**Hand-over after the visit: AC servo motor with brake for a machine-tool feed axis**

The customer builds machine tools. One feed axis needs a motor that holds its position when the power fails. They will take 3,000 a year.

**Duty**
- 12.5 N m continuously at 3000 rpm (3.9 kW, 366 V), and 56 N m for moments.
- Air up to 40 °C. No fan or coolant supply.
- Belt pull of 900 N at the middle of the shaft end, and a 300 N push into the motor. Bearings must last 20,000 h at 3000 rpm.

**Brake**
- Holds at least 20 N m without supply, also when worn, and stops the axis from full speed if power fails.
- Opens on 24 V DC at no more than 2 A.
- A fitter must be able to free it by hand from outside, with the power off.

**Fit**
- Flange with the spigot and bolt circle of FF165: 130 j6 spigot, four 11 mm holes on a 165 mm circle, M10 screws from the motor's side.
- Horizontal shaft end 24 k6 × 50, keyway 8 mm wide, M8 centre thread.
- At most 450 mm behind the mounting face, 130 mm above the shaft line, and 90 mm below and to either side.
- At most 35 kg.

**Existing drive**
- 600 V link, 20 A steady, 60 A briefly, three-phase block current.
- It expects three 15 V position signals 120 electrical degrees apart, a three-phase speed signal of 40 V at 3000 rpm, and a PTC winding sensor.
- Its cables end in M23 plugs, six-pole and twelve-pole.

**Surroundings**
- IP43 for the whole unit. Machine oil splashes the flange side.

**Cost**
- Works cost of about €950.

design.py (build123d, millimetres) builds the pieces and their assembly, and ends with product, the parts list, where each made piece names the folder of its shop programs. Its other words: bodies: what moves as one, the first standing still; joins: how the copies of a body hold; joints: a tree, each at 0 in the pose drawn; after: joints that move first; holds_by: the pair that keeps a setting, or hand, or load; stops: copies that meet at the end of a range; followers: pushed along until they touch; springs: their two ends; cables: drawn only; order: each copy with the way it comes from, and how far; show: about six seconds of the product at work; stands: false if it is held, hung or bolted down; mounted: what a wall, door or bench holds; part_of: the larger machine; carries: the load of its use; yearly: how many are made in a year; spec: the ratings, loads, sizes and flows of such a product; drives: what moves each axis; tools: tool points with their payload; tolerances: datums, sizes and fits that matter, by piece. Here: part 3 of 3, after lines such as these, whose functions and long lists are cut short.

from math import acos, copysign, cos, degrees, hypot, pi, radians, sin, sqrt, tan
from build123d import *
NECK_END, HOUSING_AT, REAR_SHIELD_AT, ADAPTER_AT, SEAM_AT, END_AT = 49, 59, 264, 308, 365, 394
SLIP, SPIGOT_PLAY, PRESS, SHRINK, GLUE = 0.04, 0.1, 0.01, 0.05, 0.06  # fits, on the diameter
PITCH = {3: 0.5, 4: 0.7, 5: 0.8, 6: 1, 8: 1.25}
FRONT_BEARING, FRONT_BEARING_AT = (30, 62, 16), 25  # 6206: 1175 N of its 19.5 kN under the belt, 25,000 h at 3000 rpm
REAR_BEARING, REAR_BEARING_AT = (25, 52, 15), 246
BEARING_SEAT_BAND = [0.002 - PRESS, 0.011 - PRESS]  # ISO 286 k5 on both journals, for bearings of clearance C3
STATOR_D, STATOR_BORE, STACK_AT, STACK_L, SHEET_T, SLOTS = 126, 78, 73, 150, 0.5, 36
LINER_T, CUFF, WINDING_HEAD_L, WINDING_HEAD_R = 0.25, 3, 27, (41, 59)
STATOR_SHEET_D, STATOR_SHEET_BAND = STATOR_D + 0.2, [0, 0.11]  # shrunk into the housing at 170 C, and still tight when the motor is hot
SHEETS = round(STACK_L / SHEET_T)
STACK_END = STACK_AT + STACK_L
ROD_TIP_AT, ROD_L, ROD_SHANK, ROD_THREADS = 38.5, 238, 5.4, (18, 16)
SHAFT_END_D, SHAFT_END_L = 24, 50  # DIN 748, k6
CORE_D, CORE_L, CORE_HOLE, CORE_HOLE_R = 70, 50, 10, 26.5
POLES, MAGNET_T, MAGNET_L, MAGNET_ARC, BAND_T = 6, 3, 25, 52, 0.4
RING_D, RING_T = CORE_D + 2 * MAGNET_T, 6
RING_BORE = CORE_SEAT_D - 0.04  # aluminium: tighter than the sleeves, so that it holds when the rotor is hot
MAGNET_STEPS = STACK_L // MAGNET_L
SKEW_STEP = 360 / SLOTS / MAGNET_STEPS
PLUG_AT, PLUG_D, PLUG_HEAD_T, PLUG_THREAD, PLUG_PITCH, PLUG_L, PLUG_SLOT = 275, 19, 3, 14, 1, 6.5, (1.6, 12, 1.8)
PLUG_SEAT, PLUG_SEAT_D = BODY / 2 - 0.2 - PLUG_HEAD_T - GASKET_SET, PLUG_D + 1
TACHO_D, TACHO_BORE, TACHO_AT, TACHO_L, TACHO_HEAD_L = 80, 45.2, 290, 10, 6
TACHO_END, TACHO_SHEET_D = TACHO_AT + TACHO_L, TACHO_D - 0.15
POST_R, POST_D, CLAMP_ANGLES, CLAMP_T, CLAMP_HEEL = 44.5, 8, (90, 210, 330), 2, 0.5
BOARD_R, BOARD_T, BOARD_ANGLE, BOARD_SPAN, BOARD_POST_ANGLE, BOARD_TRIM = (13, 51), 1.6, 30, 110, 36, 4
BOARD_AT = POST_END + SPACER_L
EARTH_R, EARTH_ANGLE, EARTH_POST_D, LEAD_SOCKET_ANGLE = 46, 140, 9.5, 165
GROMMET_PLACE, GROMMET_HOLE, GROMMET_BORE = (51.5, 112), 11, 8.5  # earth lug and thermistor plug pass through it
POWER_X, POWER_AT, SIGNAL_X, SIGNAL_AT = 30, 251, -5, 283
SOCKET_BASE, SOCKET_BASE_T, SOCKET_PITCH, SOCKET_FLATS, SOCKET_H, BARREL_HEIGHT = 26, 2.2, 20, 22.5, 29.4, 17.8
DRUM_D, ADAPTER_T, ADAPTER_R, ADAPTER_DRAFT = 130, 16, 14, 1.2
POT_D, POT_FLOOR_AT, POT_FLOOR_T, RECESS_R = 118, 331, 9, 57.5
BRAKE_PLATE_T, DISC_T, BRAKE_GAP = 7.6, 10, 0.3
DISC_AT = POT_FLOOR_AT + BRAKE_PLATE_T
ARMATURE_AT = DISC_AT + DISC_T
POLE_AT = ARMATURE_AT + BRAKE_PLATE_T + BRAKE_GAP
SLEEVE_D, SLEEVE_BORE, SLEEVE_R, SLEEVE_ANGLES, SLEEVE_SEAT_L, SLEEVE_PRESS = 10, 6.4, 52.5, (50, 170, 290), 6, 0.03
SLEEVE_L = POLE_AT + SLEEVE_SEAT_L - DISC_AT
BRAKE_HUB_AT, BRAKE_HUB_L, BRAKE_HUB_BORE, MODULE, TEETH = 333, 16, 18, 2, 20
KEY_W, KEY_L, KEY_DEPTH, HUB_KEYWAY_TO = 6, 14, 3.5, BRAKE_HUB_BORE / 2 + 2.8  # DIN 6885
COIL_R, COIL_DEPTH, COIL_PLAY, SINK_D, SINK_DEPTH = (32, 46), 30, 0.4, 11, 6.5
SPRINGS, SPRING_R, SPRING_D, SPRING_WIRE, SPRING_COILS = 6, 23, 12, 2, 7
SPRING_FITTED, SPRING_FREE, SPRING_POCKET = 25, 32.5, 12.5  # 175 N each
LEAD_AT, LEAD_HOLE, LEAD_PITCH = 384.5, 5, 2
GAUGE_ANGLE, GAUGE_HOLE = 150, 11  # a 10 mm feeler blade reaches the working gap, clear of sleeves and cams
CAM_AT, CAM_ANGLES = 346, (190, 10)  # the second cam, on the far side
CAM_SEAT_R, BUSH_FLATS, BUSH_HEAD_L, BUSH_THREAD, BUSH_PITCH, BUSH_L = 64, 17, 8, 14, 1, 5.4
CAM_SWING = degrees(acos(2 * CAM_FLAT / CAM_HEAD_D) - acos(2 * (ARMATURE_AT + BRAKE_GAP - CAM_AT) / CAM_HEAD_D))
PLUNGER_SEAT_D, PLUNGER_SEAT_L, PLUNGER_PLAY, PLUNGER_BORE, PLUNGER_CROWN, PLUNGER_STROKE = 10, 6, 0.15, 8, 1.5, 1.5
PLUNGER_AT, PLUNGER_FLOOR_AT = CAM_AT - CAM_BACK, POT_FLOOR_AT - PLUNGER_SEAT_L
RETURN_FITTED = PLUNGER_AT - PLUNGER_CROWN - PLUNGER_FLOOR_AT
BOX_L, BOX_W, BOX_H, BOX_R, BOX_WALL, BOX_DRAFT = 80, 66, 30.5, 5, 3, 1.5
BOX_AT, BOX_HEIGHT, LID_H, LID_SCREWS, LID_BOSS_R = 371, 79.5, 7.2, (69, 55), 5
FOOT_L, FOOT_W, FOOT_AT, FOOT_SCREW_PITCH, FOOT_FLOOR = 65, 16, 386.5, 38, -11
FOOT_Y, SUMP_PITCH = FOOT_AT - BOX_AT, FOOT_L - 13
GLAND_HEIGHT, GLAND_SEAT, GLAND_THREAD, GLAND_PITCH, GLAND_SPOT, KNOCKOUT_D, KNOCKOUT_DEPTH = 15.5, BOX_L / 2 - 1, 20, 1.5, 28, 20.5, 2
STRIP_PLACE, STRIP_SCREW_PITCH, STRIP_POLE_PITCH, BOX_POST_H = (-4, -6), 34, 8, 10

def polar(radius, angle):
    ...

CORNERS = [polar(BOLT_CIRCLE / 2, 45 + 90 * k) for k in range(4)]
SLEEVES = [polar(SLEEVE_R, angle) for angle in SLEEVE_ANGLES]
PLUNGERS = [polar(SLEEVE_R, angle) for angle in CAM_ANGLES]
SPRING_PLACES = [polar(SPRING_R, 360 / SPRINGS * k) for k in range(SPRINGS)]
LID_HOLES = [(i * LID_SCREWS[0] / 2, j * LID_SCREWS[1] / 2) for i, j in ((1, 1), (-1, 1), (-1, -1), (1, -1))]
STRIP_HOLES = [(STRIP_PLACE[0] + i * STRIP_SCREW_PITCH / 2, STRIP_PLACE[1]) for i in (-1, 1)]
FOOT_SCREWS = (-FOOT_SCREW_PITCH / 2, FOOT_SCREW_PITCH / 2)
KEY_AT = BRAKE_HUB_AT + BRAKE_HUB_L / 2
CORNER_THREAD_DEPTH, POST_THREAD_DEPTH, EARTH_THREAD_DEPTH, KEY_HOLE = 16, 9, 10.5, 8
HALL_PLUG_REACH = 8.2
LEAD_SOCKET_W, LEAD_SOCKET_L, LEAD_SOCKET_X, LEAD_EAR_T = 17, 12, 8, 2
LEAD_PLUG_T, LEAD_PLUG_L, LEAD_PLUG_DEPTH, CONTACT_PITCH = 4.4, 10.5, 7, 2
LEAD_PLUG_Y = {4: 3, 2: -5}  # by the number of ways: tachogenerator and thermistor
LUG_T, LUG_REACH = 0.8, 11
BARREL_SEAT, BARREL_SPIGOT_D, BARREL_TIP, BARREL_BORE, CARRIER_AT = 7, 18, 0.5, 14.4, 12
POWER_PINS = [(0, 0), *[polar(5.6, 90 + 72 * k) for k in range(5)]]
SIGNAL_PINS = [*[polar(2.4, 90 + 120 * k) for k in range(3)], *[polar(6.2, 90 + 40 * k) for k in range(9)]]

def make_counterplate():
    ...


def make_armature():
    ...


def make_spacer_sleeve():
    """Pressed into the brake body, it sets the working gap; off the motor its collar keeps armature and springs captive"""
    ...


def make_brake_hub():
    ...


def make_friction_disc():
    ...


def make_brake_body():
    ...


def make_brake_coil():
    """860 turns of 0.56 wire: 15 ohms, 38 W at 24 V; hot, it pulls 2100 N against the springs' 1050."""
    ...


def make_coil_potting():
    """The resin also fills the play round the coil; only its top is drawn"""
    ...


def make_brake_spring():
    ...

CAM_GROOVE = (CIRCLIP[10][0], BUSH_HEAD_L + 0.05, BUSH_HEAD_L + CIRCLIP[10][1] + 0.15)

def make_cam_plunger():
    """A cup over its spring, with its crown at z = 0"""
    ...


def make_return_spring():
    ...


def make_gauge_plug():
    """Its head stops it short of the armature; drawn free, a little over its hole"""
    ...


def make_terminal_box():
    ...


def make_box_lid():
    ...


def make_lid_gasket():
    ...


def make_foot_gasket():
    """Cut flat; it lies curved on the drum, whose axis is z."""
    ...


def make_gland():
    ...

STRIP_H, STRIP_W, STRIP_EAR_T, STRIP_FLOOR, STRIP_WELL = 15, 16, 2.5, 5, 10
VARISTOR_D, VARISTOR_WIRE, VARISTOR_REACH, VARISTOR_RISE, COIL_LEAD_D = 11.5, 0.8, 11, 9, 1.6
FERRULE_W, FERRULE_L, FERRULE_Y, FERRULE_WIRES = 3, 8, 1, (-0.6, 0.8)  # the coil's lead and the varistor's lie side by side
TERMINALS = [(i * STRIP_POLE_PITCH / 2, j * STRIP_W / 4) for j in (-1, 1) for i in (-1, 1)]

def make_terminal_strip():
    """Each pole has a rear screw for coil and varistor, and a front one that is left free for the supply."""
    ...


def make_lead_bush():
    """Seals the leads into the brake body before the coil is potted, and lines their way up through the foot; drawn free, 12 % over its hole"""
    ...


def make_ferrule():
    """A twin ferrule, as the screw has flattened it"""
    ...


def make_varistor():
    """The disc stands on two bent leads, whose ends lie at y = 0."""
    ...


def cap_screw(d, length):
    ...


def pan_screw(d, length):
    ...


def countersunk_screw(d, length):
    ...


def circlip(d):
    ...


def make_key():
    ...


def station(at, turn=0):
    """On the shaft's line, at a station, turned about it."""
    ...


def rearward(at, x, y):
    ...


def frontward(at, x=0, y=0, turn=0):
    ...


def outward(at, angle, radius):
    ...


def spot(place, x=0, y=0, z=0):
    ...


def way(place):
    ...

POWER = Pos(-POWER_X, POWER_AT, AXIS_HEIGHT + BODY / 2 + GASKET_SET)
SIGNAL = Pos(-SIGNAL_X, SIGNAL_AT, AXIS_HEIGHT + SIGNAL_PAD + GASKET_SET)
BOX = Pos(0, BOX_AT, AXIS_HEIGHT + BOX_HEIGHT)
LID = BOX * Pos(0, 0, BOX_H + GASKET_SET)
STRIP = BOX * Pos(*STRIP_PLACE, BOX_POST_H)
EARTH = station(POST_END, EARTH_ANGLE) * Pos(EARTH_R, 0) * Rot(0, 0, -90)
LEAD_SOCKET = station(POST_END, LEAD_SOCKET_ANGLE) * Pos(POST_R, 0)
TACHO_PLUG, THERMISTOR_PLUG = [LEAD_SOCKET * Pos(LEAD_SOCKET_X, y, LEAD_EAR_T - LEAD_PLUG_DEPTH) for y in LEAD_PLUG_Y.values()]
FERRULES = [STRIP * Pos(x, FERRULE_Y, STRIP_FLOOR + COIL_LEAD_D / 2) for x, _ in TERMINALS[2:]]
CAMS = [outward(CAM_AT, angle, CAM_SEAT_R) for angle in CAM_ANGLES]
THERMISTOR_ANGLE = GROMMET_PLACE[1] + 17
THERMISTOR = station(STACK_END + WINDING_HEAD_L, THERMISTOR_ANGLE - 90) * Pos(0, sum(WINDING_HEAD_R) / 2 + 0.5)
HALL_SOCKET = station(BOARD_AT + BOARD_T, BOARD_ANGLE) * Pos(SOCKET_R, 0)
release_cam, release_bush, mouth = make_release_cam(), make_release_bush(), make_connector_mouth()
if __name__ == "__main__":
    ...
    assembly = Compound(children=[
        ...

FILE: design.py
        *[rearward(ADAPTER_AT + ADAPTER_T - SINK_DEPTH, x, y) * cap_screw(6, 20) for x, y in CORNERS],  # Adapter screw
        station(POT_FLOOR_AT) * make_counterplate(),  # Counterplate-1
        outward(KEY_AT, 180, BRAKE_HUB_BORE / 2 - KEY_DEPTH) * make_key(),  # Brake key-1
        station(BRAKE_HUB_AT, 180) * make_brake_hub(),  # Brake hub-1
        station(BRAKE_HUB_AT + BRAKE_HUB_L) * circlip(BRAKE_HUB_BORE),  # Hub circlip-1
        station(DISC_AT) * make_friction_disc(),  # Friction disc-1
        *[rearward(DISC_AT, x, y) * make_spacer_sleeve() for x, y in SLEEVES],  # Spacer sleeve
        station(ARMATURE_AT) * make_armature(),  # Armature-1
        station(POLE_AT) * make_brake_body(),  # Brake body-1
        station(POLE_AT + 3) * make_brake_coil(),  # Brake coil-1
        station(POLE_AT + 0.5) * make_coil_potting(),  # Coil potting-1
        *[rearward(POLE_AT - BRAKE_GAP, x, y) * make_brake_spring() for x, y in SPRING_PLACES],  # Brake spring
        *[rearward(END_AT - SINK_DEPTH, x, y) * cap_screw(6, 65) for x, y in SLEEVES],  # Brake screw
        outward(POLE_AT, GAUGE_ANGLE, DRUM_D / 2) * make_gauge_plug(),  # Gauge plug-1
        outward(LEAD_AT, 90, COIL_R[1]) * make_lead_bush(),  # Lead bush-1
        *[place * release_bush for place in CAMS],  # Release bush
        *[place * release_cam for place in CAMS],  # Release cam
        *[place * Pos(0, 0, CAM_GROOVE[1] + 0.05) * Rot(0, 0, 90) * circlip(10) for place in CAMS],  # Cam circlip
        *[frontward(PLUNGER_AT, x, y) * make_cam_plunger() for x, y in PLUNGERS],  # Cam plunger
        *[rearward(PLUNGER_FLOOR_AT, x, y) * make_return_spring() for x, y in PLUNGERS],  # Return spring
        station(FOOT_AT) * make_foot_gasket(),  # Foot gasket-1
        BOX * make_terminal_box(),  # Terminal box-1
        *[BOX * Pos(x, FOOT_Y, FOOT_FLOOR) * cap_screw(4, 14) for x in FOOT_SCREWS],  # Foot screw
        STRIP * make_terminal_strip(),  # Terminal strip-1
        *[place * make_ferrule() for place in FERRULES],  # Ferrule
        *[BOX * Pos(x, y, BOX_POST_H + STRIP_EAR_T) * pan_screw(3, 8) for x, y in STRIP_HOLES],  # Strip screw
        FERRULES[0] * Pos(STRIP_POLE_PITCH / 2 + FERRULE_WIRES[1], 0) * make_varistor(),  # Varistor-1
        *[STRIP * Pos(x, y, STRIP_FLOOR + COIL_LEAD_D + 6) * pan_screw(3, 6) for x, y in TERMINALS],  # Terminal screw
        BOX * Pos(GLAND_SEAT, 0, GLAND_HEIGHT) * Rot(0, 90, 90) * make_gland(),  # Cable gland-1
        BOX * Pos(0, 0, BOX_H) * make_lid_gasket(),  # Lid gasket-1
        LID * make_box_lid(),  # Box lid-1
        *[LID * Pos(x, y, LID_H - 0.09) * countersunk_screw(3, 16) for x, y in LID_HOLES],  # Lid screw
    ])


# ================================================================ the product
def copies(name, count):
    return [f"{name}-{k + 1}" for k in range(count)]


def made(material, finish, folder, **more):
    return {"folder": folder, "material": material, "finish": finish, **more}


def bought(name, material, finish, **more):
    return {"bought": name, "material": material, "finish": finish, **more}


def thread(male, d, pitch, start, end):
    return {"male": male, "d": d, "pitch": pitch, "from": start, "to": end}


def put(names, direction, travel):
    return {"put": [names] if isinstance(names, str) else names, "from": direction, "travel": travel}


def in_place(name, how):
    return {"put": [name], "in_place": how}


def cable(d, finish, *points):
    return {"d": d, "finish": finish, "through": [["frame", at, heading] for at, heading in points]}


def inside(at, x, y):
    return spot(station(at), x, y)


def on_ring(at, radius, angle):
    return inside(at, *polar(radius, angle))


def heading(angle):
    return way(outward(0, angle, 0))


def round_ring(at, radius, *angles):
    """Points of a lead that runs round the shaft, the way that the angles go."""
    return [(on_ring(at, radius, angle), heading(angle + copysign(90, angles[1] - angles[0]))) for angle in angles]


def through_elbow(place, x, y, lift, bend):
    """From a connector's contact carrier, round the bend and down its column."""
    back, level = [-1, 0, 0], BARREL_HEIGHT + lift
    return [(spot(place, CARRIER_AT, y, level), back), (spot(place, x + bend, y, level), back), (spot(place, x, y, level - bend), DOWN)]


def phase_lead(finish, column, opening, radius, end):
    """Down through the housing, and half round the back of the winding head."""
    return cable(LEAD_D, finish, *through_elbow(POWER, *column, LEAD_BEND), (inside(*opening, 57), DOWN), (on_ring(opening[0], radius, 5), heading(-85)),
                 *round_ring(LACED_AT, radius, *range(-25, end + 20, -30)), (on_ring(HEAD_END, radius, end), [a + b / 3 for a, b in zip(heading(end - 90), FRONT)]))


PAINT = "#565c68 paint"
FRONT, REAR, UP, DOWN, SIDE = [0, -1, 0], [0, 1, 0], [0, 0, 1], [0, 0, -1], [1, 0, 0]
STATOR_SHEETS, TACHO_SHEETS = copies("Stator lamination", SHEETS), copies("Tacho lamination", round(TACHO_L / SHEET_T))
MAGNETS, CORES = copies("Magnet", POLES * MAGNET_STEPS), copies("Rotor sleeve", STACK_L // CORE_L)
POWER_UNIT = "power receptacle M23 size 1, 6 pins, 630 V 28 A, 130 C"
SIGNAL_UNIT = "signal receptacle M23, 12 pins, 125 V 7 A, 130 C"
POWER_PARTS = ["Power barrel-1", "Power mouth-1", "Power insert-1", *copies("Power pin", len(POWER_PINS))]
SIGNAL_PARTS = ["Signal barrel-1", "Signal mouth-1", "Signal insert-1", *copies("Signal pin", len(SIGNAL_PINS))]
FRONT_BEARING_UNIT = "deep-groove ball bearing 6206-2Z C3, 30 x 62 x 16, greased for life, 150 C"
REAR_BEARING_UNIT = "deep-groove ball bearing 6205-2Z C3, 25 x 52 x 15, greased for life, 150 C"
SIDES = ("near", "far")
LEAD_D, LEAD_BEND, HEAD_END = 3.2, 10, STACK_END + WINDING_HEAD_L
LACED_AT = HEAD_END + LEAD_D / 2 + 0.2
GROMMET_X, GROMMET_Y = polar(*GROMMET_PLACE)

product = {
    "name": "AC servo motor 1FT5074 with working brake",
    "yearly": 3000,
    "part_of": "feed axis of a machine tool",
    "stands": False,
    "mounted": ["Front shield-1"],
    "pieces": {
        "Front shield": made("aluminium A356", "aluminium", "front_shield"),
        "Housing": made("aluminium 6063-T6", PAINT, "housing"),
        "Rear shield": made("aluminium A356", PAINT, "rear_shield", threads=[
            *[thread(False, 6, 1, [x, y, 0], [x, y, CORNER_THREAD_DEPTH]) for x, y in CORNERS],
            thread(False, PLUG_THREAD, PLUG_PITCH, [-PLUG_SEAT, 0, PLUG_AT - REAR_SHIELD_AT], [-PLUG_SEAT + 7, 0, PLUG_AT - REAR_SHIELD_AT])]),
        "Tie rod": made("bolt steel 23MnB4", "blackened steel", "tie_rod", threads=[
            thread(True, 6, 1, [0, 0, 0], [0, 0, ROD_THREADS[0]]), thread(True, 6, 1, [0, 0, ROD_L - ROD_THREADS[1]], [0, 0, ROD_L])]),
        "Bearing cap": made("free-cutting steel 11SMnPb30", "zinc steel", "bearing_cap"),
        "Rating plate": made("aluminium 5052-H32", "#e4dfd6 paint", "rating_plate"),
        "Side plug": made("brass C360", PAINT, "side_plug", threads=[thread(True, PLUG_THREAD, PLUG_PITCH, [0, 0, -PLUG_L], [0, 0, -2])]),
        "Stator lamination": made("electrical steel M400-50A", "steel", "stator_lamination"),
        "Tacho lamination": made("electrical steel M400-50A", "steel", "tacho_lamination"),
        "Shaft": made("steel C45", "steel", "shaft"),
        "Rotor sleeve": made("steel C45", "steel", "rotor_sleeve"),
        "Balance ring": made("aluminium 6061-T6", "aluminium", "balance_ring"),
        "Feedback hub": made("free-cutting steel 11SMnPb30", "zinc steel", "feedback_hub"),
        "Hall board": made("FR4", "green plastic", "hall_board"),
        "Brake housing": made("cast iron", PAINT, "brake_housing", threads=[
            thread(False, BUSH_THREAD, BUSH_PITCH, [*polar(CAM_SEAT_R, angle), CAM_AT - ADAPTER_AT], [*polar(POT_D / 2, angle), CAM_AT - ADAPTER_AT]) for angle in CAM_ANGLES]),
        "Counterplate": made("steel C45", "steel", "counterplate"),
        "Armature": made("mild steel S235", "steel", "armature"),
        "Friction disc": made("bakelite", "#4a3a2c plastic", "friction_disc"),  # a phenolic friction compound
        "Brake hub": made("steel C45", "blackened steel", "brake_hub"),
        "Spacer sleeve": made("steel C45", "blackened steel", "spacer_sleeve"),
        "Brake spring": made("spring steel", "steel", "brake_spring"),
        "Brake body": made("mild steel S235", PAINT, "brake_body"),
        "Release bush": made("free-cutting steel 11SMnPb30", "blackened steel", "release_bush", threads=[thread(True, BUSH_THREAD, BUSH_PITCH, [0, 0, -BUSH_L], [0, 0, -1.5])]),
        "Release cam": made("alloy steel 42CrMo4", "blackened steel", "release_cam"),
        "Cam plunger": made("free-cutting steel 11SMnPb30", "blackened steel", "cam_plunger"),
        "Return spring": made("spring steel", "steel", "return_spring"),
        "Terminal box": made("aluminium A380", PAINT, "terminal_box"),
        "Box lid": made("aluminium A380", PAINT, "box_lid"),
        "Lid gasket": made("rubber NBR", "black rubber", "lid_gasket"),
        "Foot gasket": made("rubber NBR", "black rubber", "foot_gasket"),
        "Stator winding": bought("enamelled copper wire 0.95, class F, as a winding: 3 phases 366 V 17 A", "copper", "copper", grams=1900),
        "Stator insulation": bought("aramid slot paper 0.25, class F", "card", "#e8dcb0 plastic", grams=60, flexible=True),
        "Thermistor": bought("PTC thermistor DIN 44081, 150 C", "ceramic", "blue plastic", grams=1),
        "Tacho winding": bought("enamelled copper wire 0.56, as a winding: 3 phases, 40 V at 3000 rpm", "copper", "copper", grams=110),
        "Tacho insulation": bought("aramid slot paper 0.25", "card", "#e8dcb0 plastic", grams=3, flexible=True),
        "Brake coil": bought("self-bonding copper wire 0.56, wound on a former: coil 24 V 38 W", "copper", "copper", grams=465),
        "Coil potting": bought("epoxy potting resin", "epoxy", "#30261c plastic", grams=14),
        "Rotor band": bought("woven aramid banding tape with epoxy", "fabric", "#d8c878 plastic", grams=20),  # limp when it is wound, hard once cured
        "Magnet": bought("arc magnet Sm2Co17, R35 x R38 x 25, 52 degrees", "samarium-cobalt", "#8a8d92 paint", grams=20.5),
        "Tacho magnet": bought("ring magnet SmCo, 6 poles, 30 x 44 x 12", "samarium-cobalt", "#8a8d92 paint", grams=80),
        "Hall magnet": bought("ring magnet ferrite, 6 poles on its face, 28 x 44 x 4", "ferrite", "#303030 paint", grams=18),
        "Front bearing inner": bought(FRONT_BEARING_UNIT, "steel", "steel", grams=60),
        "Front bearing outer": bought(FRONT_BEARING_UNIT, "steel", "steel", grams=140),
        "Rear bearing inner": bought(REAR_BEARING_UNIT, "steel", "steel", grams=38),
        "Rear bearing outer": bought(REAR_BEARING_UNIT, "steel", "steel", grams=90),
        "Wave washer": bought("wave spring washer 42 x 51 x 0.5 for a 52 mm bearing, 4 waves, 3.2 high when free, 180 N at 2", "spring steel", "blackened steel", flexible=True),
        "Bearing circlip": bought("circlip DIN 471 30 x 1.5", "spring steel", "blackened steel", flexible=True),
        "Cap circlip": bought("circlip DIN 472 62 x 2", "spring steel", "blackened steel", flexible=True),
        "Barrel ring": bought("round wire snap ring 18 x 0.8", "spring steel", "steel", flexible=True),
        "Hub circlip": bought("circlip DIN 471 18 x 1.2", "spring steel", "blackened steel", flexible=True),
        "Cam circlip": bought("circlip DIN 471 10 x 1", "spring steel", "blackened steel", flexible=True),
        "Front seal": bought("shaft seal DIN 3760 AS 30 x 42 x 7, greased between its lips", "rubber FKM", "brown rubber"),  # open toward the machine's oil
        "Rear seal": bought("shaft seal DIN 3760 AS 22 x 35 x 7, greased between its lips", "rubber FKM", "brown rubber"),  # open toward the brake's dust
        "Front O ring": {"bought": "ORING 129x1.5", "material": "rubber FKM"},
        "Rear O ring": {"bought": "ORING 124x1.5", "material": "rubber FKM"},
        "Seat O ring": {"bought": "ORING 52x1.5", "material": "rubber FKM"},
        "Barrel O ring": {"bought": "ORING 16x1", "material": "rubber FKM"},
        "Dowel": {"bought": "ISO2338 4x12"},
        "Plug seal": bought("flat sealing ring 14 x 18 x 1", "rubber FKM", "black rubber"),
        "Connector gasket": bought("flange gasket for an M23 receptacle", "rubber FKM", "black rubber"),
        "Grommet": bought("grommet 8.5 x 11", "silicone", "black rubber"),
        "Connector elbow": bought("angled flange housing for an M23 receptacle", "zinc", PAINT, grams=38),
        "Power barrel": bought(POWER_UNIT, "zinc", PAINT, grams=24),
        "Power mouth": bought(POWER_UNIT, "brass", "nickel"),
        "Power insert": bought(POWER_UNIT, "PBT-GF30 V0", "black plastic"),
        "Power pin": bought(POWER_UNIT, "brass", "gold"),

        "Signal barrel": bought(SIGNAL_UNIT, "zinc", PAINT, grams=20),
        "Signal mouth": bought(SIGNAL_UNIT, "brass", "nickel"),
        "Signal insert": bought(SIGNAL_UNIT, "PBT-GF30 V0", "#40281c plastic"),
        "Signal pin": bought(SIGNAL_UNIT, "brass", "gold"),
        "Hall socket": bought("keyed header with plug, 5 ways, 2 mm pitch, 100 V 2 A, 125 C", "PBT-GF30", "white plastic", grams=0.6),
        "Lead socket": bought("keyed socket block, 4 and 2 ways, 2 mm pitch, 100 V 2 A, 125 C", "PBT-GF30", "white plastic", grams=1.2),
        "Tacho plug": bought("keyed crimp plug, 4 ways, 2 mm pitch, 100 V 2 A, 125 C", "PBT-GF30", "white plastic", grams=0.5),
        "Thermistor plug": bought("keyed crimp plug, 2 ways, 2 mm pitch, 100 V 2 A, 125 C", "PBT-GF30", "white plastic", grams=0.3),
        "Terminal strip": bought("screw terminal strip, 2 poles, 2.5 mm2, 250 V 16 A", "PA6", "#e8e4d8 plastic", grams=12, threads=[  # the threads are in its brass cages
            thread(False, 3, PITCH[3], [x, y, STRIP_WELL], [x, y, STRIP_FLOOR + 0.5]) for x, y in TERMINALS]),
        "Varistor": bought("varistor S10K30, 38 V DC", "ceramic", "blue plastic", grams=1.2),
        "Cable gland": bought("cable gland M20 x 1.5, polyamide", "PA6", "black plastic", threads=[thread(True, GLAND_THREAD, GLAND_PITCH, [0, 0, 0], [0, 0, -8])]),
        "Lead bush": bought("sealing sleeve for a 5 mm hole and two 1.6 leads, 24 long", "silicone", "black rubber"),
        "Ferrule": bought("twin wire end ferrule, 2 x 0.75 x 8", "copper", "tin"),
        "Gauge plug": bought("push-in sealing plug for an 11 mm hole", "silicone", "black rubber"),
        "Hot sign": bought("hot-surface warning sign ISO 7010 W017, side 50, self-adhesive aluminium foil, 150 C", "aluminium", "#f4c400 paint"),
        "Earth lug": bought("ring terminal M4, 2.5 mm2", "copper", "tin"),
        "Tacho clamp": bought("synchro clamp M3, 12 mm", "steel", "zinc steel"),
        "Board spacer": bought("spacer 3.2 x 6 x 12", "brass", "brass"),
        "Brake key": bought("parallel key DIN 6885 A 6 x 6 x 14", "steel", "steel"),
        "Drive rivet": bought("grooved drive rivet ISO 8746 2 x 5", "steel", "nickel"),
        "Sealing washer": bought("sealing washer DIN 7603 A 5 x 9 x 1", "aluminium", "aluminium"),
        "Cap screw": bought("slotted cheese head screw ISO 1207 M5 x 10", "steel", "brass", threads=[
            thread(True, 5, PITCH[5], [0, 0, 0], [0, 0, -10])]),
        "Rod washer": {"bought": "ISO7089 M6", "finish": PAINT},
        "Rod nut": {"bought": "ISO4032 M6", "finish": PAINT},
        "Earth washer": {"bought": "DIN137 M4"},
        "Earth screw": {"bought": "ISO7045 M4x10"},
        "Hub set screw": {"bought": "ISO4026 M5x8"},
        "Socket screw": {"bought": "ISO7045 M3x8"},
        "Clamp screw": {"bought": "ISO7045 M3x8"},
        "Board screw": {"bought": "ISO7045 M3x20"},
        "Connector screw": {"bought": "ISO7045 M3x8", "finish": PAINT},
        "Adapter screw": {"bought": "ISO4762 M6x20"},
        "Brake screw": {"bought": "ISO4762 M6x65"},
        "Foot screw": {"bought": "ISO4762 M4x14"},
        "Strip screw": {"bought": "ISO7045 M3x8"},
        "Terminal screw": {"bought": "ISO7045 M3x6"},
        "Lid screw": {"bought": "ISO10642 M3x16", "finish": PAINT},
    },
    # The bearing seats, and the shrink and press fits that nothing else secures.
    "tolerances": {
        "Shaft": {"features": [{"at": [(bore + PRESS) / 2, 0, at + width / 2], "size": BEARING_SEAT_BAND}
                               for (bore, _, width), at in ((FRONT_BEARING, FRONT_BEARING_AT), (REAR_BEARING, REAR_BEARING_AT))]},
        "Housing": {"features": [{"at": [STATOR_D / 2, 0, STACK_AT + STACK_L / 2 - HOUSING_AT], "size": "H7"}]},
        "Stator lamination": {"features": [{"at": [STATOR_SHEET_D / 2, 0, SHEET_T / 2], "size": STATOR_SHEET_BAND}]},
        "Balance ring": {"features": [{"at": [RING_BORE / 2, 0, RING_T / 2], "size": "JS7"}]},
        "Spacer sleeve": {"features": [{"at": [(SLEEVE_D + SLEEVE_PRESS) / 2, 0, SLEEVE_L - SLEEVE_SEAT_L / 2], "size": "js6"}]},
    },
    "bodies": {
        "frame": [],
        "rotor": ["Shaft-1", *CORES, *MAGNETS, *copies("Balance ring", 2), "Rotor band-1", "Front bearing inner-1", "Rear bearing inner-1", "Bearing circlip-1",
                  "Feedback hub-1", "Hub set screw-1", "Tacho magnet-1", "Hall magnet-1", "Brake key-1", "Brake hub-1", "Hub circlip-1"],
        "disc": ["Friction disc-1"],
        "armature": ["Armature-1"],
        "near cam": ["Release cam-1", "Cam circlip-1"],
        "far cam": ["Release cam-2", "Cam circlip-2"],
        "near plunger": ["Cam plunger-1"],
        "far plunger": ["Cam plunger-2"],
    },
    "joins": [
        # Screws, rods and bushes, but for earth and terminal screws, go in with a sealing threadlocker that is not listed as a join
        # The tie rods are drawn up to 4 kN each. The resin that impregnates the windings also bonds their packs.
        # Stator, rotor sleeves and balance rings are shrunk, not pressed
        *[[a, b, "glue"] for sheets in (STATOR_SHEETS, TACHO_SHEETS) for a, b in zip(sheets, sheets[1:])],
        *[[sheet, "Housing-1", "press"] for sheet in STATOR_SHEETS],
        # The impregnating resin bonds the insulation to every sheet, not only to the first
        ["Stator insulation-1", STATOR_SHEETS[0], "glue"], ["Stator winding-1", "Stator insulation-1", "glue"], ["Thermistor-1", "Stator winding-1", "glue"],
        ["Tacho insulation-1", TACHO_SHEETS[0], "glue"], ["Tacho winding-1", "Tacho insulation-1", "glue"],
        *[[piece, "Shaft-1", "press"] for piece in (*CORES, *copies("Balance ring", 2), "Front bearing inner-1", "Rear bearing inner-1")],
        *[[tile, CORES[k // POLES * MAGNET_L // CORE_L], "glue"] for k, tile in enumerate(MAGNETS)],
        *[["Rotor band-1", tile, "glue"] for tile in MAGNETS],
        # All magnets are bonded in a fixture that locates on the flat for the set screw; clamps and slots trim the rest.
        ["Tacho magnet-1", "Feedback hub-1", "glue"], ["Hall magnet-1", "Feedback hub-1", "glue"],
        ["Front seal-1", "Front shield-1", "press"], ["Rear seal-1", "Brake housing-1", "press"],
        *[[pin, "Housing-1", "press"] for pin in copies("Drive rivet", 2) + copies("Dowel", 2)],
        # Latches hold insert and pins in a receptacle, and the plugs in the lead socket
        *[[piece, mouth, "press"] for shell, mouth, insert, *_ in (POWER_PARTS, SIGNAL_PARTS) for piece in (shell, insert)],
        *[[pin, insert, "press"] for _, _, insert, *pins in (POWER_PARTS, SIGNAL_PARTS) for pin in pins],
        ["Tacho plug-1", "Lead socket-1", "press"], ["Thermistor plug-1", "Lead socket-1", "press"],
        ["Hall socket-1", "Hall board-1", "solder"],
        ["Hot sign-1", "Housing-1", "glue"], ["Gauge plug-1", "Brake housing-1", "press"],
        *[[piece, "Brake body-1", "press"] for piece in (*copies("Spacer sleeve", 3), "Lead bush-1")],
        *[["Varistor-1", ferrule, "crimp"] for ferrule in copies("Ferrule", 2)],
        ["Brake coil-1", "Brake body-1", "glue"], ["Coil potting-1", "Brake body-1", "glue"],
    ],
    "joints": [
        {"name": "shaft", "type": "hinge", "on": "frame", "moves": "rotor", "at": spot(station(0)), "axis": REAR},
        {"name": "brake", "type": "slide", "on": "frame", "moves": "armature", "at": spot(station(ARMATURE_AT)), "axis": REAR, "range": [0, BRAKE_GAP]},
        {"name": "disc float", "type": "slide", "on": "rotor", "moves": "disc", "at": spot(station(DISC_AT)), "axis": REAR, "range": [0, BRAKE_GAP], "after": {"brake": BRAKE_GAP}},
        *[{"name": f"{side} release", "type": "hinge", "on": "frame", "moves": f"{side} cam", "at": spot(place), "axis": way(place),
           "range": [-round(CAM_SWING, 1), round(CAM_SWING, 1)], "after": {"brake": BRAKE_GAP}, "holds_by": "hand"} for side, place in zip(SIDES, CAMS)],
        *[{"name": f"{side} return", "type": "slide", "on": "frame", "moves": f"{side} plunger", "at": inside(PLUNGER_AT, x, y), "axis": FRONT, "range": [0, PLUNGER_STROKE]}
          for side, (x, y) in zip(SIDES, PLUNGERS)],
    ],
    "followers": [{"joint": f"{side} return", "between": [f"Cam plunger-{k}", f"Release cam-{k}"], "toward": -1} for k, side in enumerate(SIDES, 1)],
    "stops": [
        {"joint": "brake", "at": 0, "between": ["Armature-1", "Friction disc-1"]},
        {"joint": "brake", "at": BRAKE_GAP, "between": ["Armature-1", "Brake body-1"]},
        {"joint": "disc float", "at": 0, "between": ["Friction disc-1", "Counterplate-1"]},
        {"joint": "disc float", "at": BRAKE_GAP, "between": ["Friction disc-1", "Armature-1"]},
    ],
    "springs": [
        *[{"copy": name, "from": ["armature", inside(POLE_AT - BRAKE_GAP, x, y)], "to": ["frame", inside(POLE_AT - BRAKE_GAP + SPRING_FITTED, x, y)]}
          for name, (x, y) in zip(copies("Brake spring", SPRINGS), SPRING_PLACES)],
        *[{"copy": name, "from": ["frame", inside(PLUNGER_FLOOR_AT, x, y)], "to": [f"{side} plunger", inside(PLUNGER_FLOOR_AT + RETURN_FITTED, x, y)]}
          for name, side, (x, y) in zip(copies("Return spring", 2), SIDES, PLUNGERS)],
    ],
    "drives": [
        {"joint": "shaft", "by": ["Stator winding-1", "Magnet-1"], "rated": 12.5, "peak": 56, "speed": 18000, "brake": True},
    ],
    "tools": [{"on": "Shaft-1", "at": spot(station(-SHAFT_END_L / 2)), "payload_kg": 90}],
    "carries": [{"on": ["Shaft-1"], "newtons": 900}],
    # Supply rails, all from the drive cabinet, which also holds the fuses and the stop circuit (it cuts torque and the brake's 24 V):
    #   600 V link, 17 A at stall, 55 A for moments: power connector pins 1, 2, 6 -> leads U, V, W of 2.5 mm2 -> stator winding; earth pin -> lead through the grommet -> lug on a bright post of the rear shield
    #   15 V, 55 mA: signal connector -> five-core Hall cable -> board; three Hall signals return to the drive's commutation inputs
    #   tachogenerator, 40 V at 3000 rpm: three phases and star point -> four leads -> plug -> lead socket -> six-core cable -> signal connector -> the drive's speed input
    #   thermistor, 2.5 V: twisted pair through the grommet -> plug -> lead socket -> the same cable -> signal connector -> the drive's temperature input
    #   24 V, 1.6 A: the user's two-core cable -> gland -> terminal strip with varistor -> two leads through the foot -> brake coil
    # The phase leads have 50 of slack: they are drawn out through the elbow for crimping, and laced to the winding head once the barrel is home.
    # The other leads are still free at their inner ends when the barrels go in.
    "cables": [
        phase_lead("red rubber", (-5.1, -1.8, 3.6), (LACED_AT, POWER_X + 3.4), 54.5, -165),
        phase_lead("white rubber", (-5.1, 1.8, 3.6), (LACED_AT + 3.4, POWER_X + 3.4), 51, -125),
        phase_lead("black rubber", (-1.5, 1.8, 0), (LACED_AT + 3.4, POWER_X), 47.5, -145),
        cable(LEAD_D, "#9ab820 rubber", *through_elbow(POWER, -1.5, -1.8, 0, LEAD_BEND), (inside(LACED_AT, POWER_X, GROMMET_Y + LEAD_BEND), DOWN),
              (inside(LACED_AT, POWER_X - LEAD_BEND, GROMMET_Y), SIDE), (inside(LACED_AT, GROMMET_X + 1.5 + LEAD_BEND, GROMMET_Y), SIDE),
              (inside(LACED_AT + LEAD_BEND, GROMMET_X + 1.5, GROMMET_Y), REAR), (inside(REAR_SHIELD_AT + 6, GROMMET_X + 1.5, GROMMET_Y), REAR),
              (spot(EARTH, LUG_REACH + LEAD_BEND + 1, 0, 1.2 - LEAD_BEND), REAR), (spot(EARTH, LUG_REACH, 0, 2.2), heading(EARTH_ANGLE + 90))),
        cable(2, "blue rubber", (spot(THERMISTOR, 6, 0, 1.25), heading(THERMISTOR_ANGLE - 90)), (inside(REAR_SHIELD_AT - 5, GROMMET_X - 1.5, GROMMET_Y), REAR),
              (inside(REAR_SHIELD_AT + 6, GROMMET_X - 1.5, GROMMET_Y), REAR), *round_ring(SIGNAL_AT - 4, 53, 124, 135), (on_ring(TACHO_AT, 53.5, 146), REAR),
              (spot(THERMISTOR_PLUG, -2.4, -12.3, LEAD_PLUG_L), REAR), (spot(THERMISTOR_PLUG, -1.2, -6.15, LEAD_PLUG_L + 6.3), heading(LEAD_SOCKET_ANGLE + 79)), (spot(THERMISTOR_PLUG, 0, 0, LEAD_PLUG_L), FRONT)),
        *[cable(1.1, finish, (spot(LEAD_SOCKET, sqrt(34.9 ** 2 - y * y) - POST_R, y, 4), heading(LEAD_SOCKET_ANGLE)), (spot(LEAD_SOCKET, LEAD_SOCKET_X - 4, y, 9.5), heading(LEAD_SOCKET_ANGLE)),
                (spot(TACHO_PLUG, 0, y - LEAD_PLUG_Y[4], LEAD_PLUG_L), FRONT))
          for finish, y in zip(("grey rubber", "white rubber", "brown rubber", "yellow rubber"), [LEAD_PLUG_Y[4] + CONTACT_PITCH * (k - 1.5) for k in range(4)])],
        cable(2.8, "grey rubber", *through_elbow(SIGNAL, -3, -1.7, 1, 9), (inside(SIGNAL_AT - 1.7, SIGNAL_X + 3, 63), DOWN), (inside(SIGNAL_AT - 1.7, SIGNAL_X - 6, 54), SIDE),
              *round_ring(SIGNAL_AT - 5, 57, 122, 137, 152), (spot(LEAD_SOCKET, LEAD_SOCKET_X, 0, LEAD_EAR_T - LEAD_SOCKET_L), REAR)),
        cable(2.8, "black rubber", *through_elbow(SIGNAL, -3, 1.7, 1, 9), (inside(SIGNAL_AT + 1.7, SIGNAL_X + 3, 63), DOWN), *round_ring(SIGNAL_AT + 1.7, 53.5, 82, 50, 20),
              (on_ring(TACHO_END - 1, 54, 4), REAR), (on_ring(BOARD_AT + BOARD_T + 2.5, 54.5, 19), heading(109)), (spot(HALL_SOCKET, HALL_PLUG_REACH, 0, 2.5), heading(BOARD_ANGLE + 180))),
        *[cable(COIL_LEAD_D, finish, (inside(LEAD_AT, -side * LEAD_PITCH / 2, COIL_R[1] - COIL_PLAY), UP), (spot(BOX, side * LEAD_PITCH / 2, LEAD_AT - BOX_AT, FOOT_FLOOR + 3), UP),
                (spot(place, FERRULE_WIRES[0], LEAD_AT - BOX_AT - STRIP_PLACE[1] - FERRULE_Y, -5.5), UP), (spot(place, FERRULE_WIRES[0], VARISTOR_REACH + 2), FRONT),
                (spot(place, FERRULE_WIRES[0], FERRULE_L), FRONT))
          for finish, side, place in zip(("blue rubber", "red rubber"), (-1, 1), FERRULES)],
    ],
    "order": [
        # The coils of stator and tachogenerator are wound on formers and drawn into the slots
        {"group": "stator", "steps": [
            {"put": STATOR_SHEETS[:1]}, *[put(sheet, REAR, 2) for sheet in STATOR_SHEETS[1:]],
            in_place("Stator insulation-1", "threaded"), in_place("Stator winding-1", "wound"), put("Thermistor-1", REAR, 10)]},
        {"group": "locating bearing", "steps": [{"put": ["Bearing cap-1"]}, put(["Front bearing inner-1", "Front bearing outer-1"], REAR, 30), put("Cap circlip-1", REAR, 12)]},
        {"group": "rotor", "steps": [
            {"put": ["Shaft-1"]}, put("Balance ring-1", REAR, 290), *[put(core, REAR, 285) for core in CORES], put("Balance ring-2", REAR, 135),
            *[put(tile, heading(360 / POLES * (k % POLES) + k // POLES * SKEW_STEP + MAGNET_ARC / 2), 15) for k, tile in enumerate(MAGNETS)],
            in_place("Rotor band-1", "wound"), put("@locating bearing", FRONT, 105), put("Bearing circlip-1", FRONT, 80),
            put(["Rear bearing inner-1", "Rear bearing outer-1"], REAR, 110)]},
        {"group": "drive end", "steps": [
            {"put": ["Front shield-1"]}, put("Front seal-1", REAR, 60), put("@rotor", REAR, 115), put(copies("Sealing washer", 4), FRONT, 20), put(copies("Cap screw", 4), FRONT, 30)]},
        {"group": "rear end", "steps": [
            {"put": ["Rear shield-1"]}, put("Grommet-1", FRONT, 25), put("Seat O ring-1", FRONT, 15),
            put("Rear O ring-1", FRONT, 20), put(copies("Tie rod", 4), FRONT, 40), put("Wave washer-1", FRONT, 230)]},
        {"group": "feedback rotor", "steps": [{"put": ["Feedback hub-1"]}, put("Tacho magnet-1", REAR, 25), put("Hall magnet-1", REAR, 8)]},
        {"group": "tacho stator", "steps": [
            {"put": TACHO_SHEETS[:1]}, *[put(sheet, REAR, 2) for sheet in TACHO_SHEETS[1:]], in_place("Tacho insulation-1", "threaded"), in_place("Tacho winding-1", "wound")]},
        {"group": "board", "steps": [{"put": ["Hall board-1"]}, put("Hall socket-1", REAR, 10)]},
        {"group": "adapter", "steps": [{"put": ["Brake housing-1"]}, put("Rear O ring-2", FRONT, 10), put("Rear seal-1", REAR, 45)]},
        *[{"group": f"cam {k}", "steps": [{"put": [f"Release bush-{k}"]}, put(f"Release cam-{k}", [-v for v in way(place)], 25), put(f"Cam circlip-{k}", way(place), 10)]}
          for k, place in enumerate(CAMS, 1)],
        # The magnet is a cartridge: the lead bush shuts the groove before the resin is poured, and the sleeves, pressed in last, hold armature and springs.
        {"group": "magnet", "steps": [
            {"put": ["Brake body-1"]}, put("Brake coil-1", FRONT, 35), put("Lead bush-1", UP, 25), in_place("Coil potting-1", "poured"),
            put(copies("Brake spring", SPRINGS), FRONT, 30), put("Armature-1", FRONT, 12), put(copies("Spacer sleeve", 3), FRONT, 20)]},
        *[{"group": f"barrel {k}", "steps": [{"put": parts}, put(f"Barrel O ring-{k}", [-1, 0, 0], 8), put(f"Barrel ring-{k}", [-1, 0, 0], 5)]}
          for k, parts in enumerate((POWER_PARTS, SIGNAL_PARTS), 1)],
        {"group": "suppressor", "steps": [{"put": ["Varistor-1"]}, put(copies("Ferrule", 2), FRONT, 10)]},
        {"group": "terminals", "steps": [{"put": ["Terminal strip-1"]}, put("@suppressor", REAR, 12), put(copies("Terminal screw", 4), UP, 12)]},
        {"put": ["Housing-1"]}, put("@stator", FRONT, 205), put("Dowel-1", FRONT, 15), put("Dowel-2", REAR, 10),
        put("Connector gasket-1", UP, 10), put("Connector elbow-1", UP, 20), put(copies("Connector screw", 4), UP, 40), put("@barrel 1", SIDE, 25),
        # Earth lug and thermistor plug are passed through the grommet while the rear shield stands 50 off, and are made fast from behind.
        put("Front O ring-1", FRONT, 12), put("@rear end", REAR, 235), put("@drive end", FRONT, 320),
        *[{"put": [f"{name}-{k + 1}"], "path": [[0, -13, 0], [30 * v for v in heading(45 + 90 * k)]]} for name in ("Rod washer", "Rod nut") for k in range(4)],
        put("Earth lug-1", REAR, 15), put("Earth washer-1", REAR, 15), put("Earth screw-1", REAR, 25),
        put("@feedback rotor", REAR, 90), put("Hub set screw-1", SIDE, 65), put("Plug seal-1", SIDE, 10), put("Side plug-1", SIDE, 15),
        put("@tacho stator", REAR, 75), put(copies("Tacho clamp", 3), REAR, 20), put(copies("Clamp screw", 3), REAR, 25),
        put(copies("Board spacer", 2), REAR, 20), put("@board", REAR, 45), put(copies("Board screw", 2), REAR, 30),
        put("Connector gasket-2", UP, 10), put("Connector elbow-2", UP, 20), put(copies("Connector screw", 8)[4:], UP, 40), put("@barrel 2", SIDE, 25),
        put("Lead socket-1", REAR, 25), put("Socket screw-1", REAR, 20), put(["Tacho plug-1", "Thermistor plug-1"], REAR, 20),
        put("@adapter", REAR, 60), put(copies("Adapter screw", 4), REAR, 55),
        put(copies("Return spring", 2), REAR, 45), put(copies("Cam plunger", 2), REAR, 45),
        put("Brake key-1", SIDE, 8), put("Counterplate-1", REAR, 40), put("Brake hub-1", REAR, 40), put("Hub circlip-1", REAR, 20), put("Friction disc-1", REAR, 35),
        *[put(f"@cam {k}", way(place), 20) for k, place in enumerate(CAMS, 1)],
        put("@magnet", REAR, 35), put(copies("Brake screw", 3), REAR, 75), put("Gauge plug-1", heading(GAUGE_ANGLE), 15),
        put("Foot gasket-1", UP, 15), put("Terminal box-1", UP, 20), put(copies("Foot screw", 2), UP, 60),
        put("@terminals", UP, 25), put(copies("Strip screw", 2), UP, 30),
        put("Cable gland-1", SIDE, 15),
        put("Lid gasket-1", UP, 10), put("Box lid-1", UP, 10), put(copies("Lid screw", 4), UP, 20),
        put("Rating plate-1", SIDE, 10), put(copies("Drive rivet", 2), SIDE, 10), put("Hot sign-1", UP, 10),
    ],
    "show": [
        {"move": {"brake": BRAKE_GAP, "disc float": BRAKE_GAP / 2}, "seconds": 0.4},
        {"move": {"shaft": 1080}, "seconds": 2.6},
        {"move": {"shaft": 360}, "seconds": 1.8},
        {"move": {"shaft": 450}, "seconds": 0.8},
        {"move": {"brake": 0, "disc float": 0}, "seconds": 0.4},
    ],
    "spec": {
        "size": [None, END_AT + SHAFT_END_L + 10, 188],
        "grams": 30500,
        "volts": 366,
        "watts": 3900,
        "ip": 43,
        "mates": [["Front shield-1", "PCD 165"], ["Shaft-1", "M8"]],
        "loads": [{"on": "Shaft-1", "newtons": 900, "way": [0, 0, -1], "at": spot(station(-SHAFT_END_L / 2))},
                  {"on": "Shaft-1", "newtons": 300, "way": REAR, "at": spot(station(-SHAFT_END_L))},
                  {"joint": "shaft", "newton_metres": 56}],
    },
}
